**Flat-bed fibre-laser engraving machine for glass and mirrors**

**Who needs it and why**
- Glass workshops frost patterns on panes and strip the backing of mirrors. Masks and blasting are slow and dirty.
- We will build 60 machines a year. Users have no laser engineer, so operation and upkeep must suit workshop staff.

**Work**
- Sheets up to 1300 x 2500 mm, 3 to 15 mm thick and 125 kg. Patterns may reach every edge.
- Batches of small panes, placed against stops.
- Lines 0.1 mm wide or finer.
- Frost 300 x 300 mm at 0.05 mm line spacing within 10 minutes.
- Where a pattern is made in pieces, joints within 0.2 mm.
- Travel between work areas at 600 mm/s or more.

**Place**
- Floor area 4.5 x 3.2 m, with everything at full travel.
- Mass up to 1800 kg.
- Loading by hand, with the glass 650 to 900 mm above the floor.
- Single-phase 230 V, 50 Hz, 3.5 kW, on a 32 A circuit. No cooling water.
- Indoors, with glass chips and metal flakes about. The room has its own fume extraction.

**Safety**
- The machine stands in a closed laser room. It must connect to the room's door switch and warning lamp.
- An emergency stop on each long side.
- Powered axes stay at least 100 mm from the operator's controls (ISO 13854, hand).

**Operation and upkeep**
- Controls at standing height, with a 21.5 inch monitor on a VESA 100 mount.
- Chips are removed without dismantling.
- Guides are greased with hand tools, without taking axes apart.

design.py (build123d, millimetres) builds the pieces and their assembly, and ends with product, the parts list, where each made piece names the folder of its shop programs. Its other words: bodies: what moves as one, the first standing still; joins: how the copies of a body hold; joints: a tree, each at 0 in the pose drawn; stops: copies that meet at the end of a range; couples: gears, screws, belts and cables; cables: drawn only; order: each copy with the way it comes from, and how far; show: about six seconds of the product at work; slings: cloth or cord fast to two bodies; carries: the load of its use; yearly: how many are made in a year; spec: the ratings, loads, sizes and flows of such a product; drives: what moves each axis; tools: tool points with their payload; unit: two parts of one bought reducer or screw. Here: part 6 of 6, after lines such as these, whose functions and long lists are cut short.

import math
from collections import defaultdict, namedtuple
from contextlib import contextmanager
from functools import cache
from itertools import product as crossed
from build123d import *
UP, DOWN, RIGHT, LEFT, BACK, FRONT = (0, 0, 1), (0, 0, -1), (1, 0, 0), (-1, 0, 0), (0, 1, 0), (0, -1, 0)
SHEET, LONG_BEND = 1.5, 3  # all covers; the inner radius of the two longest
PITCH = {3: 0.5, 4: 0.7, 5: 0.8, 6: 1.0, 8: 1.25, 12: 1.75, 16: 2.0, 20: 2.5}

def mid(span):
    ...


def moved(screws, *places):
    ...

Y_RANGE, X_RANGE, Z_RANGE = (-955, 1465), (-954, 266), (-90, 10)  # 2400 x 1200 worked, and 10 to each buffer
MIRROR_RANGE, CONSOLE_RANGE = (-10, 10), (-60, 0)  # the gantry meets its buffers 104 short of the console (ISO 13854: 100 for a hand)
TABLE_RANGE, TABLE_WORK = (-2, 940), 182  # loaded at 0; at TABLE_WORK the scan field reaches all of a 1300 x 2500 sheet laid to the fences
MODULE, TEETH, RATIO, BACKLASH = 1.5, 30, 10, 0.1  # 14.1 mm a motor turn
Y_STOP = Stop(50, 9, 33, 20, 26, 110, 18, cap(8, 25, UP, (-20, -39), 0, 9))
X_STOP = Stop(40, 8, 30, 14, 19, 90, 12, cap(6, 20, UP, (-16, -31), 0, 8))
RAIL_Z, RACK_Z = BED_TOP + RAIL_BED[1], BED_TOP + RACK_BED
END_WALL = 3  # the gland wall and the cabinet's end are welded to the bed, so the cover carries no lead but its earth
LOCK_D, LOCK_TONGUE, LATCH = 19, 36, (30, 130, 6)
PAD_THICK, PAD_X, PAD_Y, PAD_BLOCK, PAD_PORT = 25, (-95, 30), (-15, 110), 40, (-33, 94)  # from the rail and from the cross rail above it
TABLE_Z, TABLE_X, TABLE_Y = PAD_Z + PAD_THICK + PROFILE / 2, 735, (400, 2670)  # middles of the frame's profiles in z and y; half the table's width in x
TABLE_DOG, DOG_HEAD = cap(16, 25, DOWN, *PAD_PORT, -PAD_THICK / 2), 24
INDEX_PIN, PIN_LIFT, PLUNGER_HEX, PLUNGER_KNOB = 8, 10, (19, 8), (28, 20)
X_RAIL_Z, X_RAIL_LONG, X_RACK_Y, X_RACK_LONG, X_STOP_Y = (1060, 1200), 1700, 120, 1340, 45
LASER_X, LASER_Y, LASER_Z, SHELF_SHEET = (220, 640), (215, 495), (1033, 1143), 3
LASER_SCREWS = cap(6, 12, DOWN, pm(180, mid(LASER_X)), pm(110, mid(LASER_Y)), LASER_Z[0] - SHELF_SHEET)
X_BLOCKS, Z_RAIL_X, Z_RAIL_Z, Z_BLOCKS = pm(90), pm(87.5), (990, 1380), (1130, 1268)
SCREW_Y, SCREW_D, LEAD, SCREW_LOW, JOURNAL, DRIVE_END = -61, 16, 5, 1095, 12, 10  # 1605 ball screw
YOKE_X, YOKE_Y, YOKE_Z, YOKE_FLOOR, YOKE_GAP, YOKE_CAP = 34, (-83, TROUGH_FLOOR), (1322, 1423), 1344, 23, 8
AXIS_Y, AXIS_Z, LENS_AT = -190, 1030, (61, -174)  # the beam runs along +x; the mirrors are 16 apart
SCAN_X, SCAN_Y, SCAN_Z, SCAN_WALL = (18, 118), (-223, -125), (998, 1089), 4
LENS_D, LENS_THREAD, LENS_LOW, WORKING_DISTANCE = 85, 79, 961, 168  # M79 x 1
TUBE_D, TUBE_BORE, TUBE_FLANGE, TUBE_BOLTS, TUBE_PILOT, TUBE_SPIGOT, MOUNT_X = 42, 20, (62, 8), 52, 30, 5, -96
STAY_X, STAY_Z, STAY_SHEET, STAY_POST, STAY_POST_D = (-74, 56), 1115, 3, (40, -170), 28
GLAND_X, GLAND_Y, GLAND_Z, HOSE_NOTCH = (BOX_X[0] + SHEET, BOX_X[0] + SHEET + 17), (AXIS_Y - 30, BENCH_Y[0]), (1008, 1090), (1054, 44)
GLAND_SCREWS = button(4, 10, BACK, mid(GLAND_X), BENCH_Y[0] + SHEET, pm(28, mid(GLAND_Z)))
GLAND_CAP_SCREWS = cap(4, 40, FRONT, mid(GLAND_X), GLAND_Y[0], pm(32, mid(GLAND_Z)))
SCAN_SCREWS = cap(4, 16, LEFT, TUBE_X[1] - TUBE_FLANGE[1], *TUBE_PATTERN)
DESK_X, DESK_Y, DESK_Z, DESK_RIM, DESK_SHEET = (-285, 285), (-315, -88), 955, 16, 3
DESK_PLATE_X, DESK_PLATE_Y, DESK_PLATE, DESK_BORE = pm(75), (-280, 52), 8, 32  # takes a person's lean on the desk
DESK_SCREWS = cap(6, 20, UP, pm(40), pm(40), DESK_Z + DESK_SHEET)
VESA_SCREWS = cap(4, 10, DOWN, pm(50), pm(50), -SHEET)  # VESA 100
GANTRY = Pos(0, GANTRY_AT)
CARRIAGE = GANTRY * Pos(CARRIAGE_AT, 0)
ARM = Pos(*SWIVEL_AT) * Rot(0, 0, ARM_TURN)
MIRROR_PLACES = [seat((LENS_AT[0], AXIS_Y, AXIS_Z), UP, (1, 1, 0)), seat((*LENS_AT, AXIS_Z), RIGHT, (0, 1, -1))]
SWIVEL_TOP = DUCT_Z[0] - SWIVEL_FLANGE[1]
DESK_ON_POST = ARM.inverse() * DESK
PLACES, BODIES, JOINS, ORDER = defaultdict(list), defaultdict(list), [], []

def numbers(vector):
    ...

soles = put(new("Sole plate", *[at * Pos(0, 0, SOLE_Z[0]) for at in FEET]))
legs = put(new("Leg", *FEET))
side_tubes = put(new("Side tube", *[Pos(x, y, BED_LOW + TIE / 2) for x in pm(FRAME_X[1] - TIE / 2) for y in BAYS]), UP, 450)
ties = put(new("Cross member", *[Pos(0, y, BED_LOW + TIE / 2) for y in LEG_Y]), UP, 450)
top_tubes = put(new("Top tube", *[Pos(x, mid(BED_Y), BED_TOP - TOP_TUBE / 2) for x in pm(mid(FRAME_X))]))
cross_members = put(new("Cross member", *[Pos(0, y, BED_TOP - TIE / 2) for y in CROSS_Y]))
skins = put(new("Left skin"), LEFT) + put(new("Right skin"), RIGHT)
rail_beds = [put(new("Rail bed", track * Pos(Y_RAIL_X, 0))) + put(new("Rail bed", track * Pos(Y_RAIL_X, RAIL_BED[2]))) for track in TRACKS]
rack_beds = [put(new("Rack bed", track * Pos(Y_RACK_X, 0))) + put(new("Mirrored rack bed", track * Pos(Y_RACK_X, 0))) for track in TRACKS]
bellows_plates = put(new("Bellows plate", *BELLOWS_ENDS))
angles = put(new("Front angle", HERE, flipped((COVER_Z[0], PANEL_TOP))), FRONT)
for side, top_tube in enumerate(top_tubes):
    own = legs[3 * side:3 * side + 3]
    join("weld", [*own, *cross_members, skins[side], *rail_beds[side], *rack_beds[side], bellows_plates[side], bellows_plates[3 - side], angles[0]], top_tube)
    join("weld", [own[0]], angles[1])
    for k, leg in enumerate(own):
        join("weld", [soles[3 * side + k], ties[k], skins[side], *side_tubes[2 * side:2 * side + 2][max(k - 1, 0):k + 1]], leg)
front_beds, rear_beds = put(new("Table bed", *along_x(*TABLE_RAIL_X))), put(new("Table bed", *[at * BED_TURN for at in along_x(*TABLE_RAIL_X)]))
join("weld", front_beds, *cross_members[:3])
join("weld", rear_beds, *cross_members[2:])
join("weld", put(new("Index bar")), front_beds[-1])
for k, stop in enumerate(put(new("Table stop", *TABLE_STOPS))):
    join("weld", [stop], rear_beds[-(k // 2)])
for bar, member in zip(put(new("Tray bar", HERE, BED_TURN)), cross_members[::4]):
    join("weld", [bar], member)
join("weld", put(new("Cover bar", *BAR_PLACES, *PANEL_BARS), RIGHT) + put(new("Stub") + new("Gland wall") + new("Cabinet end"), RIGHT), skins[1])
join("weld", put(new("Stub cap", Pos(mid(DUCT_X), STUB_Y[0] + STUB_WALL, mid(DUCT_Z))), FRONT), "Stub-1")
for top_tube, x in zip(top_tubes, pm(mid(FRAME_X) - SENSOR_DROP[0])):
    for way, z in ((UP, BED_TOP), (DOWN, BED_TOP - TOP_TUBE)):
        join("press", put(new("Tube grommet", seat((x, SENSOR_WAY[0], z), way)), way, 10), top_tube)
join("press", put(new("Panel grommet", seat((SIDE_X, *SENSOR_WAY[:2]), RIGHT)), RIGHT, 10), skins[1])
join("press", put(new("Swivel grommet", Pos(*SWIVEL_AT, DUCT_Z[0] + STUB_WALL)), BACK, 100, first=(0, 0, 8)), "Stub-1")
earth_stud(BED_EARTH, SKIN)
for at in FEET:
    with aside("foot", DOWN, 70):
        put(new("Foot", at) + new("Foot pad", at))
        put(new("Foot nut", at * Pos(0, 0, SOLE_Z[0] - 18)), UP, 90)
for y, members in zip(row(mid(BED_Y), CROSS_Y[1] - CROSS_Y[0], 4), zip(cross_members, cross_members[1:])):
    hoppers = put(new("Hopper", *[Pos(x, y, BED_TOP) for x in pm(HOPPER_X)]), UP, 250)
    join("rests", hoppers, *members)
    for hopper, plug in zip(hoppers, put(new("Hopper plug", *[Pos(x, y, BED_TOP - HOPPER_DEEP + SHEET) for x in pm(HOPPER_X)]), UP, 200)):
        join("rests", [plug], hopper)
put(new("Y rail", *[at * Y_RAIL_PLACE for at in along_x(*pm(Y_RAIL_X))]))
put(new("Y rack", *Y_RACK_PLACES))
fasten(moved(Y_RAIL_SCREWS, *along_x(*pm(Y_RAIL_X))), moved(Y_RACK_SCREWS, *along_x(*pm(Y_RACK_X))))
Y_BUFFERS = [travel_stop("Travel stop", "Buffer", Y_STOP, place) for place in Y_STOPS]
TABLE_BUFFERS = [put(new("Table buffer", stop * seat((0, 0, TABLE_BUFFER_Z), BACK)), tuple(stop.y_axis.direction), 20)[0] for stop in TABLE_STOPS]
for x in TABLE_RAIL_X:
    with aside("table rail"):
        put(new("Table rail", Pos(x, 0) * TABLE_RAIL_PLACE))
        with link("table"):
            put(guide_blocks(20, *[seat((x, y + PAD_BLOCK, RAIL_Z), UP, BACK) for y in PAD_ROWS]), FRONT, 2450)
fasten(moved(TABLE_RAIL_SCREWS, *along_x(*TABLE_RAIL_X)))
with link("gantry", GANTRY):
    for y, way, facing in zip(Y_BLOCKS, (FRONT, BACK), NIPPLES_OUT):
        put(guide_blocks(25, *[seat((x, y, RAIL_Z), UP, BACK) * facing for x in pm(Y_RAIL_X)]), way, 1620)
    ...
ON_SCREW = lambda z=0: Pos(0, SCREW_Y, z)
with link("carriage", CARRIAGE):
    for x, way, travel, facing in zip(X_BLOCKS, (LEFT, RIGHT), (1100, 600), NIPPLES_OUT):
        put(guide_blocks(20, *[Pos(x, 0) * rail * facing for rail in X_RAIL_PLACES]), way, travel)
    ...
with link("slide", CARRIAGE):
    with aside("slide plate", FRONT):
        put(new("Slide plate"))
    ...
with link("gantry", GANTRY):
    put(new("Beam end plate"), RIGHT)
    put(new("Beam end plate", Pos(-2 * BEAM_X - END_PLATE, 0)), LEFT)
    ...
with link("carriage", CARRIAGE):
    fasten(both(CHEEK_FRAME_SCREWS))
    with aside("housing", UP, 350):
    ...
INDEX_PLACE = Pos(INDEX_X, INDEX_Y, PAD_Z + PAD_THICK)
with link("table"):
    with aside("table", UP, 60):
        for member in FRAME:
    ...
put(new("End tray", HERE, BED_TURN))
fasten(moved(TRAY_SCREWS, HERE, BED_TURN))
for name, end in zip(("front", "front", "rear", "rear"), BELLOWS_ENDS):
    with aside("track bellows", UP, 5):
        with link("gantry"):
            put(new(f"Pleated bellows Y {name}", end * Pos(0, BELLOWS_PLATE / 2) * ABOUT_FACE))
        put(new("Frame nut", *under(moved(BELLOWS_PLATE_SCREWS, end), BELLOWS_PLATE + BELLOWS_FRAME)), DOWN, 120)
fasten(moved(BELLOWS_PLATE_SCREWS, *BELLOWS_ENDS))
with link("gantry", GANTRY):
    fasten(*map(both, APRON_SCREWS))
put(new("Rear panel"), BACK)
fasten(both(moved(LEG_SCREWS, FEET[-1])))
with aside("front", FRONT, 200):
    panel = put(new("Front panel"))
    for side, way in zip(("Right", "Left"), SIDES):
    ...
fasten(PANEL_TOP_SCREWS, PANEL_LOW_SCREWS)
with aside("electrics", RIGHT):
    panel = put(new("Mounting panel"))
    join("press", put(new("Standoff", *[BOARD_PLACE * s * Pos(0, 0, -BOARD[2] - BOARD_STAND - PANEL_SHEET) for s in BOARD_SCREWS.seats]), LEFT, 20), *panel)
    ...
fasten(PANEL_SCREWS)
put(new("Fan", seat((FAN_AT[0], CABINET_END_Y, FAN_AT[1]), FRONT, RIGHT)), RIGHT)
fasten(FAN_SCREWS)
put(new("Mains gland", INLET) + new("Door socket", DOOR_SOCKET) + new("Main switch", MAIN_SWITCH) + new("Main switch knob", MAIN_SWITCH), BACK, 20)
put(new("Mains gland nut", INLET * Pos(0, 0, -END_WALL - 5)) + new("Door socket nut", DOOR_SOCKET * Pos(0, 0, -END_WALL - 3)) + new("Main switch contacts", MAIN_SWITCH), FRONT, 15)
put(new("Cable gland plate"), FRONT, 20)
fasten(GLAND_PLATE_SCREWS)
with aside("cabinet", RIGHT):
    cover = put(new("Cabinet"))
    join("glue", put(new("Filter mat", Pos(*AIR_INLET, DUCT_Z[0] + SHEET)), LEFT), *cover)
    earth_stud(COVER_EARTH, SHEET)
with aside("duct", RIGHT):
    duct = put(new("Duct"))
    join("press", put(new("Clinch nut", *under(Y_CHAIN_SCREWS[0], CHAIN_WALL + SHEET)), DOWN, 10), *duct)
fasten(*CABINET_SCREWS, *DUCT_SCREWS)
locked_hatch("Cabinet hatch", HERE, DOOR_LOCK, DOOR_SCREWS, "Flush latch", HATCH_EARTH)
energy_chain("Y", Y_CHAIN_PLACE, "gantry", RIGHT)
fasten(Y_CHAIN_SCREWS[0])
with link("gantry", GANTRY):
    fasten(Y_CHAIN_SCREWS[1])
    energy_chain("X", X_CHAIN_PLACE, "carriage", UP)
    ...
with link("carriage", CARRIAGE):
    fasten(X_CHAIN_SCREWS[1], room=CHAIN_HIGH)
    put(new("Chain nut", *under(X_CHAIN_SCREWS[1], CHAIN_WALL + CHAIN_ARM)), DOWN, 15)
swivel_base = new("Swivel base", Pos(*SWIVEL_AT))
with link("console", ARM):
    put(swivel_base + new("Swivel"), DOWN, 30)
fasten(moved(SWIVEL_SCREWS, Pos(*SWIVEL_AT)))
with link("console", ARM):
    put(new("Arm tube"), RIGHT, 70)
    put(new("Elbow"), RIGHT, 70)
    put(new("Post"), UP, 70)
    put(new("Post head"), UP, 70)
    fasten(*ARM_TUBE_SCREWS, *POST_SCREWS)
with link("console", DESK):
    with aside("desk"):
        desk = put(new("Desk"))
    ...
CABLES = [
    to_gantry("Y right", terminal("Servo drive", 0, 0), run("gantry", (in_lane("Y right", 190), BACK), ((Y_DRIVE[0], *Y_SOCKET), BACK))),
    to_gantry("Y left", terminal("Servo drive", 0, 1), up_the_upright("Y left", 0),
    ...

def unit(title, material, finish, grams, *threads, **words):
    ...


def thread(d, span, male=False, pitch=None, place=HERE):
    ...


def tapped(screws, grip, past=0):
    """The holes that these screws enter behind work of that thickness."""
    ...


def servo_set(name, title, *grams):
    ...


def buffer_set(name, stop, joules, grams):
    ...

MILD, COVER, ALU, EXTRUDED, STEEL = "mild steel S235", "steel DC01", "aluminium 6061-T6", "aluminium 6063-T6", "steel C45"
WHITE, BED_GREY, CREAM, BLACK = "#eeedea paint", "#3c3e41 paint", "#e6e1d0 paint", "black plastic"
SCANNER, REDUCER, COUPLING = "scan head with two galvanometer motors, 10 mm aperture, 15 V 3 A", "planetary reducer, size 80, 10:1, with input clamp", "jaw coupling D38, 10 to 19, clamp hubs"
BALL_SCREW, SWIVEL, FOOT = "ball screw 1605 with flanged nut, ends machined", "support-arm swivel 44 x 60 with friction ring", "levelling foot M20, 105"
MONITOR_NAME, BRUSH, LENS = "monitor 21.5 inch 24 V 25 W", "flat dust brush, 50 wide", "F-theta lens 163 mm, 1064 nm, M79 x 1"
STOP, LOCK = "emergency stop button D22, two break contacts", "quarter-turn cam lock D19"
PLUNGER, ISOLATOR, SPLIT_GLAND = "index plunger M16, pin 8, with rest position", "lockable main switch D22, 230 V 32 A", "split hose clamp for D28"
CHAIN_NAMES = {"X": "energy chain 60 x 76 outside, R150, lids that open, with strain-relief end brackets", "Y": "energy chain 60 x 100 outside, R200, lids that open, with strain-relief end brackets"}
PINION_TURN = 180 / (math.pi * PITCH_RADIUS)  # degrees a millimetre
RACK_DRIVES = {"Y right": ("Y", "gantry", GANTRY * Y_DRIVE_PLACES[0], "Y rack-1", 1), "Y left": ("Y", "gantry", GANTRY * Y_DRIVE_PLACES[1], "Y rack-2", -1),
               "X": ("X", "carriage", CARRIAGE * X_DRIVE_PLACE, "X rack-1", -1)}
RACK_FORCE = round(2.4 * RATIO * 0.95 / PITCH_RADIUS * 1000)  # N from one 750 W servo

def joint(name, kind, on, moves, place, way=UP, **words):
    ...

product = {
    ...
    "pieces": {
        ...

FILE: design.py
        "Reducer output": unit(REDUCER, STEEL, "steel", 520), "Reducer input": unit(REDUCER, STEEL, "steel", 280),
        **servo_set("Servo", "AC servo motor 750 W 220 V, 2.4 N m, absolute encoder", 1600, 400, 700),
        **servo_set("Z servo", "AC servo motor 400 W 220 V, 1.3 N m, absolute encoder, 24 V holding brake", 1300, 900, 600),
        "Ball screw": unit(BALL_SCREW, STEEL, "steel", 400, thread(JOURNAL, (YOKE_Z[0] + 34, YOKE_Z[0] + 15), True, 1)), "Ball nut": unit(BALL_SCREW, STEEL, "steel", 190),
        "Bearing nut": unit("bearing lock nut M12 x 1", STEEL, "blackened steel", 15, thread(JOURNAL, (0, 15), pitch=1)),
        "Screw hub": unit(COUPLING, ALU, "aluminium", 65), "Motor hub": unit(COUPLING, ALU, "aluminium", 55), "Spider": unit(COUPLING, "TPU", "#c8261c plastic", 10),
        **buffer_set("Buffer", Y_STOP, 50, 210), **buffer_set("Carriage buffer", X_STOP, 25, 85),
        "Limit sensor": unit("flat inductive sensor 18 x 30 x 10, 5 mm on all metals, 24 V PNP", "ABS", BLACK, 15),
        "Table buffer": unit("rubber buffer 20 x 15, M6 stud", "rubber", "black rubber", 10, thread(6, (0, -15), True)),
        "Index plunger": unit(PLUNGER, MILD, "blackened steel", 42, thread(TABLE_DOG.d, (0, -PAD_THICK), True)), "Index pin": unit(PLUNGER, STEEL, "blackened steel", 35),
        "Hopper plug": unit("steel knob plug for a 50 mm hole", MILD, "blackened steel", 63),
        "Z sensor": unit("inductive sensor 18 x 18 x 36, 5 mm, 24 V PNP", "ABS", BLACK, 20),
        "Corner bracket": unit("die-cast corner bracket 28 x 28, slot 8", "aluminium A380", "aluminium", 18),
        "Slot nut": unit("slide-in T-slot nut, slot 8, M6", MILD, "zinc steel", 7, thread(6, (-1, -7.7))),
        "Profile cap": unit("end cap for 30 x 30 profile", "PA6", BLACK, 4),
        "Lock": unit(LOCK, "zinc", "chrome", 32, thread(LOCK_D, (0, -10), True, 1)), "Flush latch": unit("flush swing-handle lock D19", "zinc", BLACK, 130, thread(LOCK_D, (0, -10), True, 1)),
        "Lock tongue": unit("cam lock nut with tongue", MILD, "zinc steel", 20, thread(LOCK_D, (-SHEET, -7), pitch=1)),
        "Junction box": unit("sensor junction box 245 x 120, 24 V", "ABS", BLACK, 450),
        "Stop button": unit(STOP, "PA6", BLACK, 22, thread(22, (0, -13), True, 1)), "Stop button head": unit(STOP, "PA6", "#d0201a plastic", 15),
        "Stop button contacts": unit("contact block with ring nut, 2 NC, 24 V 3 A", "PA6", BLACK, 35, thread(22, (-SHEET, -14), pitch=1)),
        "Stop button ring": unit("yellow backing ring D40 for an emergency stop", "PC", "#e5c11c plastic", 2),
        "Key switch": unit("key switch D22, key free only when off", "zinc", "chrome", 45, thread(22, (0, -13), True, 1)),
        "Key switch contacts": unit("contact block with ring nut, 2 NO, 24 V 3 A", "PA6", BLACK, 35, thread(22, (-SHEET, -14), pitch=1)),
        "Start button": unit("lit push button D16, green, 24 V", "PC", "#1f9a48 plastic", 9, thread(16, (0, -12), True, 1)),
        "Reset button": unit("lit push button D16, red, 24 V", "PC", "#d0201a plastic", 9, thread(16, (0, -12), True, 1)),
        "Lit button nut": unit("panel nut M16 x 1", "PA6", BLACK, 1, thread(16, (0, 4), pitch=1)),
        "Brush clip": unit("spring tool clip for a 16 mm handle", "PA6", BLACK, 26), "Brush handle": unit(BRUSH, "PP", BLACK, 15, prop=True),
        "Brush ferrule": unit(BRUSH, MILD, "zinc steel", 25, prop=True), "Brush bristles": unit(BRUSH, "PA6", "#8a3d14 plastic", 12, prop=True),
        "Laser source": unit("MOPA fibre laser 100 W, air-cooled, 24 V 400 W", ALU, "aluminium", 13000, tapped(LASER_SCREWS, SHELF_SHEET, 2)),
        "Output head": unit("isolator and collimator of the laser's fibre", ALU, "aluminium", 520), "Beam expander": unit("beam expander 1.5 x, 1064 nm", ALU, "black paint", 170),
        "Red pointer": unit("beam combiner with red pointer, 5 V 5 mW", ALU, "black paint", 190),
        "Scan head": unit(SCANNER, ALU, "aluminium", 750, tapped(SCAN_SCREWS, TUBE_FLANGE[1]), thread(5, (SCAN_Z[1], SCAN_Z[1] - 2 * SCAN_WALL), place=Pos(*STAY_POST)),
                          thread(LENS_THREAD, (SCAN_Z[0], SCAN_Z[0] + 10), pitch=1, place=Pos(*LENS_AT))),
        "Galvanometer": unit(SCANNER, STEEL, "steel", 85), "Scan mirror": unit(SCANNER, STEEL, "chrome", 16), "Scanner board": unit(SCANNER, "FR4", "green", 45),
        "Field lens": unit(LENS, ALU, "black paint", 230, thread(LENS_THREAD, (SCAN_Z[0], SCAN_Z[0] + 8), True, 1)), "Lens glass": unit(LENS, "glass", "clear", 180),
        "Hose gland": unit(SPLIT_GLAND, "PA6", BLACK, 105, tapped(GLAND_SCREWS, SHEET, 2 * PITCH[4]), tapped(GLAND_CAP_SCREWS, AXIS_Y - GLAND_Y[0], 2 * PITCH[4])), "Hose gland cap": unit(SPLIT_GLAND, "PA6", BLACK, 40),
        "Mains gland": unit("cable gland M20 x 1.5", "PA6", BLACK, 10, thread(20, (0, -9), True, 1.5)), "Mains gland nut": unit("gland nut M20 x 1.5", "PA6", BLACK, 2, thread(20, (0, 5), pitch=1.5)),
        "Cable gland plate": unit("split cable gland plate with rubber inserts for ten cables", "PA6", BLACK, 200),
        "Main switch": unit(ISOLATOR, "PA6", "#e5c11c plastic", 40, thread(22, (0, -13), True, 1)), "Main switch knob": unit(ISOLATOR, "PA6", "#d0201a plastic", 25),
        "Main switch contacts": unit("switch block with ring nut, two poles, 230 V 32 A", "PA6", BLACK, 130, thread(22, (-END_WALL, -14), pitch=1)),
        "Door socket": unit("panel socket M12, 8 poles, 24 V 2 A, keyed", "brass C360", "nickel", 18, thread(16, (0, -14), True, 1.5)), "Door socket nut": unit("panel nut M16 x 1.5", "brass C360", "nickel", 3, thread(16, (0, 3), pitch=1.5)),
        "Filter mat": unit("filter mat G3, 10 thick", "foam", "white fabric", 6),
        "Servo drive": unit("EtherCAT servo drive 220 V 750 W, 17 A peak, quick-stop and safe-torque-off inputs", "ABS", "#2c2e31 plastic", 1300),
        "Computer": unit("fanless industrial computer 24 V 60 W", ALU, "black paint", 1600),
        "Motion and marking controller": unit("motion and marking controller 24 V 12 W, EtherCAT and XY2-100, 5 V pointer output", ALU, "aluminium", 550),
        "Scanner supply": unit("power supply 230 V to 2 x 15 V 3 A", ALU, "aluminium", 450), "Control supply": unit("power supply 230 V to 24 V 6.5 A", ALU, "aluminium", 480),
        "Laser supply": unit("power supply 230 V to 24 V 25 A", ALU, "aluminium", 1100), "Mains filter": unit("mains filter 250 V 30 A", MILD, "zinc steel", 450),
        "Safety relay": unit("two-channel safety relay 24 V with monitored reset, feedback loop, instant and 0.5 s delayed contacts", "PA6", "#e5c11c plastic", 200), "Contactor": unit("contactor 32 A with mirror contact, coil 24 V", "PA6", "#9a9c9e plastic", 380),
        "Mains terminals": unit("terminal strip 230 V 32 A, 10 two-pole ways, fused: 5 x 10 A, 2 x 4 A", "PA6", "#9a9c9e plastic", 300),
        "Control terminals": unit("terminal strip 24 V 10 A, 8 two-pole ways", "PA6", "#9a9c9e plastic", 160), "Earth bar": unit("earth terminal bar, 14 ways for 4 mm2", "brass C360", "brass", 220),
        "Breaker": unit("two-pole circuit breaker C25, 230 V", "PA6", "white plastic", 240), "Fan": unit("fan 92 x 25, 24 V 3 W", "PBT-GF30", BLACK, 90),
        "Pleated bellows Y front": unit("pleated bellows way cover, 197 x 108, 250 to 3100 long", "fabric", "black fabric", 1800),
        "Pleated bellows Y rear": unit("pleated bellows way cover, 197 x 108, 160 to 2750 long", "fabric", "black fabric", 1800),
        "Pleated bellows X left": unit("pleated bellows way cover, 307 x 299, 100 to 1420 long", "fabric", "black fabric", 1000),
        "Pleated bellows X right": unit("pleated bellows way cover, 307 x 299, 150 to 1580 long", "fabric", "black fabric", 1100),
        **{f"Energy chain {axis}": unit(title, "PA6", BLACK, grams, flexible=True) for (axis, title), grams in zip(CHAIN_NAMES.items(), (1300, 2400))},
        **{f"Energy chain {axis} pivots": unit(title, "PA6", "#e9a21a plastic", 90, flexible=True) for axis, title in CHAIN_NAMES.items()},
        "Swivel base": unit(SWIVEL, "aluminium A380", CREAM, 330), "Swivel": unit(SWIVEL, "aluminium A380", CREAM, 1200),
        "Elbow": unit("support-arm elbow 44 x 60", "aluminium A380", CREAM, 800),
        "Post head": unit("support-arm enclosure coupling 44 x 60", "aluminium A380", CREAM, 450, tapped(moved(DESK_SCREWS, DESK_ON_POST), DESK_SHEET + DESK_PLATE, 1)),
        "Monitor": unit(MONITOR_NAME, "ABS", BLACK, 2300, tapped(VESA_SCREWS, SHEET, 1)), "Screen": unit(MONITOR_NAME, "glass", "#17181a plastic", 650),
        "Keyboard": unit("USB keyboard", "ABS", BLACK, 420), "Mouse": unit("USB mouse", "ABS", BLACK, 85),
    },
    "bodies": dict(BODIES),
    "joins": JOINS,
    "joints": [
        joint("Y", "slide", "bed", "gantry", GANTRY * Pos(0, 0, RAIL_Z), BACK, range=Y_RANGE),
        joint("X", "slide", "gantry", "carriage", CARRIAGE * Pos(0, 0, mid(X_RAIL_Z)), RIGHT, range=X_RANGE),
        joint("Z", "slide", "carriage", "slide", CARRIAGE * ON_SCREW(mid(Z_BLOCKS)), range=Z_RANGE),
        joint("Z screw", "hinge", "carriage", "Z screw", CARRIAGE * ON_SCREW(YOKE_Z[0])),
        *[joint(f"mirror {k}", "hinge", "slide", f"mirror {k}", CARRIAGE * place, place.z_axis.direction, range=MIRROR_RANGE) for k, place in enumerate(MIRROR_PLACES, 1)],
        *[joint(f"{name} {part}", "hinge", on, f"{name} {part}", place) for name, (_, on, place, *_) in RACK_DRIVES.items() for part in ("pinion", "rotor")],
        joint("table", "slide", "bed", "table", Pos(0, mid(TABLE_Y), RAIL_Z), BACK, range=TABLE_RANGE, after={"index pin": PIN_LIFT}, holds_by=["Index pin-1", "Index bar-1"]),
        joint("index pin", "slide", "table", "index pin", INDEX_PLACE, range=(0, PIN_LIFT), holds_by=["Index plunger-1", "Index pin-1"]),
        joint("console", "hinge", "bed", "console", ARM * Pos(0, 0, SWIVEL_TOP), range=CONSOLE_RANGE, holds_by=["Swivel base-1", "Swivel-1"]),
    ],
    "couples": [
        *[{"follows": f"{name} pinion", "drive": axis, "ratio": hand * PINION_TURN, "between": [f"Pinion-{k}", rack]} for k, (name, (axis, _, _, rack, hand)) in enumerate(RACK_DRIVES.items(), 1)],
        *[{"follows": f"{name} rotor", "drive": f"{name} pinion", "ratio": RATIO, "between": [f"Reducer input-{k}", f"Reducer output-{k}"], "unit": True} for k, name in enumerate(RACK_DRIVES, 1)],
        {"follows": "Z screw", "drive": "Z", "ratio": -360 / LEAD, "between": ["Ball screw-1", "Ball nut-1"], "unit": True},
    ],
    "stops": [
        *[{"joint": "Y", "at": at, "between": ["Left foot plate-1", buffer]} for at, buffer in zip(Y_RANGE, Y_BUFFERS)],
        *[{"joint": "X", "at": at, "between": ["Deck-1", buffer]} for at, buffer in zip(X_RANGE, X_BUFFERS)],
        {"joint": "Z", "at": Z_RANGE[0], "between": ["Nut block-1", "Low stop-1"]}, {"joint": "Z", "at": Z_RANGE[1], "between": ["Slide plate-1", "Top stop-1"]},
        *[{"joint": "table", "at": at, "between": ["Cap screw M16x25-1", buffer]} for at, buffer in zip(TABLE_RANGE, TABLE_BUFFERS)],
        {"joint": "index pin", "at": 0, "between": ["Index pin-1", "Index plunger-1"]},
        *[{"joint": "console", "at": at, "between": ["Swivel-1", "Swivel base-1"]} for at in CONSOLE_RANGE],
    ],
    "drives": [
        {"joint": "Y", "by": ["Servo frame-1", "Servo rotor-1"], "rated": 2 * RACK_FORCE, "peak": 5 * RACK_FORCE, "speed": 700},  # two servos pull, one at each upright; the right one is named for both
        {"joint": "X", "by": ["Servo frame-3", "Servo rotor-3"], "rated": RACK_FORCE, "peak": 2.5 * RACK_FORCE, "speed": 700},
        {"joint": "Z", "by": ["Z servo frame-1", "Z servo rotor-1"], "rated": 1450, "peak": 4300, "speed": 50, "brake": True},
        *[{"joint": f"mirror {k}", "by": [f"Galvanometer-{k}", f"Scan mirror-{k}"], "rated": 0.02, "peak": 0.08, "speed": 2000} for k in (1, 2)],
    ],
    "tools": [{"on": "Field lens-1", "at": numbers((CARRIAGE * Pos(*LENS_AT, LENS_LOW)).position), "payload_kg": 1}],
    "slings": [*[[f"Pleated bellows Y {end}-{k}", "bed", "gantry"] for end in ("front", "rear") for k in (1, 2)], *[[f"Pleated bellows X {side}-1", "gantry", "carriage"] for side in ("left", "right")],
               *[[f"Energy chain {axis}{copy}", *ends] for axis, ends in (("Y", ("bed", "gantry")), ("X", ("gantry", "carriage"))) for copy in ("-1", " pivots-1")]],
    # Mains 230 V 25 A (24 A with every drive at its rating): gland, main switch, breaker, filter, fused terminals. Each terminal takes one wire.
    # Earth goes to the earth bar, and from there by a wire each to panel, filter, the three supplies, drives, bed, cover, hatch and gantry, and on to the carriage.
    # Always live, 4 A fuses: the control supply (24 V 6.5 A, 5.5 A drawn: computer, monitor, controller, interface board, safety relay, contactors, fan, Z brake) and the scanner
    #   supply (2 x 15 V 3 A, on through the controller in the 8 mm scanner cable to both galvanometers). The controller switches 5 V 0.1 A to the red pointer through the 3 mm cable.
    # Through two contactors in series, 10 A fuses: four servo drives (230 V, 5 A each, 17 A peak) and the laser supply (24 V 25 A, the 10 mm cable); the 6 mm cable fires the laser.
    # Each servo has one 11 mm hybrid cable (4 x 1.5 mm2 and encoder pair). The Z cable also carries the brake pair: the board's relay and the Z drive's brake output must both close.
    # X and Z limit sensors, stop and lit buttons reach the junction boxes, and the 8 mm signal cable the interface board; the Y sensors go straight to it.
    # The beam is open (class 4), so the machine stands in a closed room. Both channels of the safety relay run through the gantry's stop button, the console's stop button,
    #   the key switch and the room door's switch, which is plugged into the door socket; without that plug nothing starts.
    # When they open, the relay's instant contacts open the laser's interlock (looped through the controller's terminal into the 6 mm cable) and the drives' quick-stop inputs:
    #   the gantry stands within 25 mm. Its delayed contacts then open safe torque off, both contactors and the brake relay (stop category 1).
    # It closes again only on the reset button, with both contactors' mirror contacts shut. While it is closed, the red button and a lamp at the room's door warn of the beam.
    # A cable is drawn as one line with all its cores
    "cables": CABLES,
    "order": ORDER,
    "carries": [{"on": [f"Bearer-{k}" for k in range(1, 5)], "newtons": 1500}],
    "show": [
        {"move": {"index pin": PIN_LIFT}, "seconds": 0.2},
        {"move": {"table": TABLE_WORK}, "seconds": 0.6},
        {"move": {"index pin": 0}, "seconds": 0.2},
        {"move": {"Y": -900, "X": -700}, "seconds": 1.6},
        {"move": {"Z": -25}, "seconds": 0.5},
        {"move": {"X": 150, "mirror 1": 8, "mirror 2": -8}, "seconds": 1.3, "steady": True},
        {"move": {"Y": -600, "mirror 1": -8, "mirror 2": 8}, "seconds": 0.5},
        {"move": {"X": -700, "mirror 1": 8, "mirror 2": -8}, "seconds": 1.3, "steady": True},
        {"move": {"Y": 600, "X": 0, "Z": 0, "mirror 1": 0, "mirror 2": 0}, "seconds": 1.8},
    ],
    "spec": {"grams": 1350000, "volts": 230, "watts": 3500, "mates": [["Monitor-1", "VESA 100"]]},
}
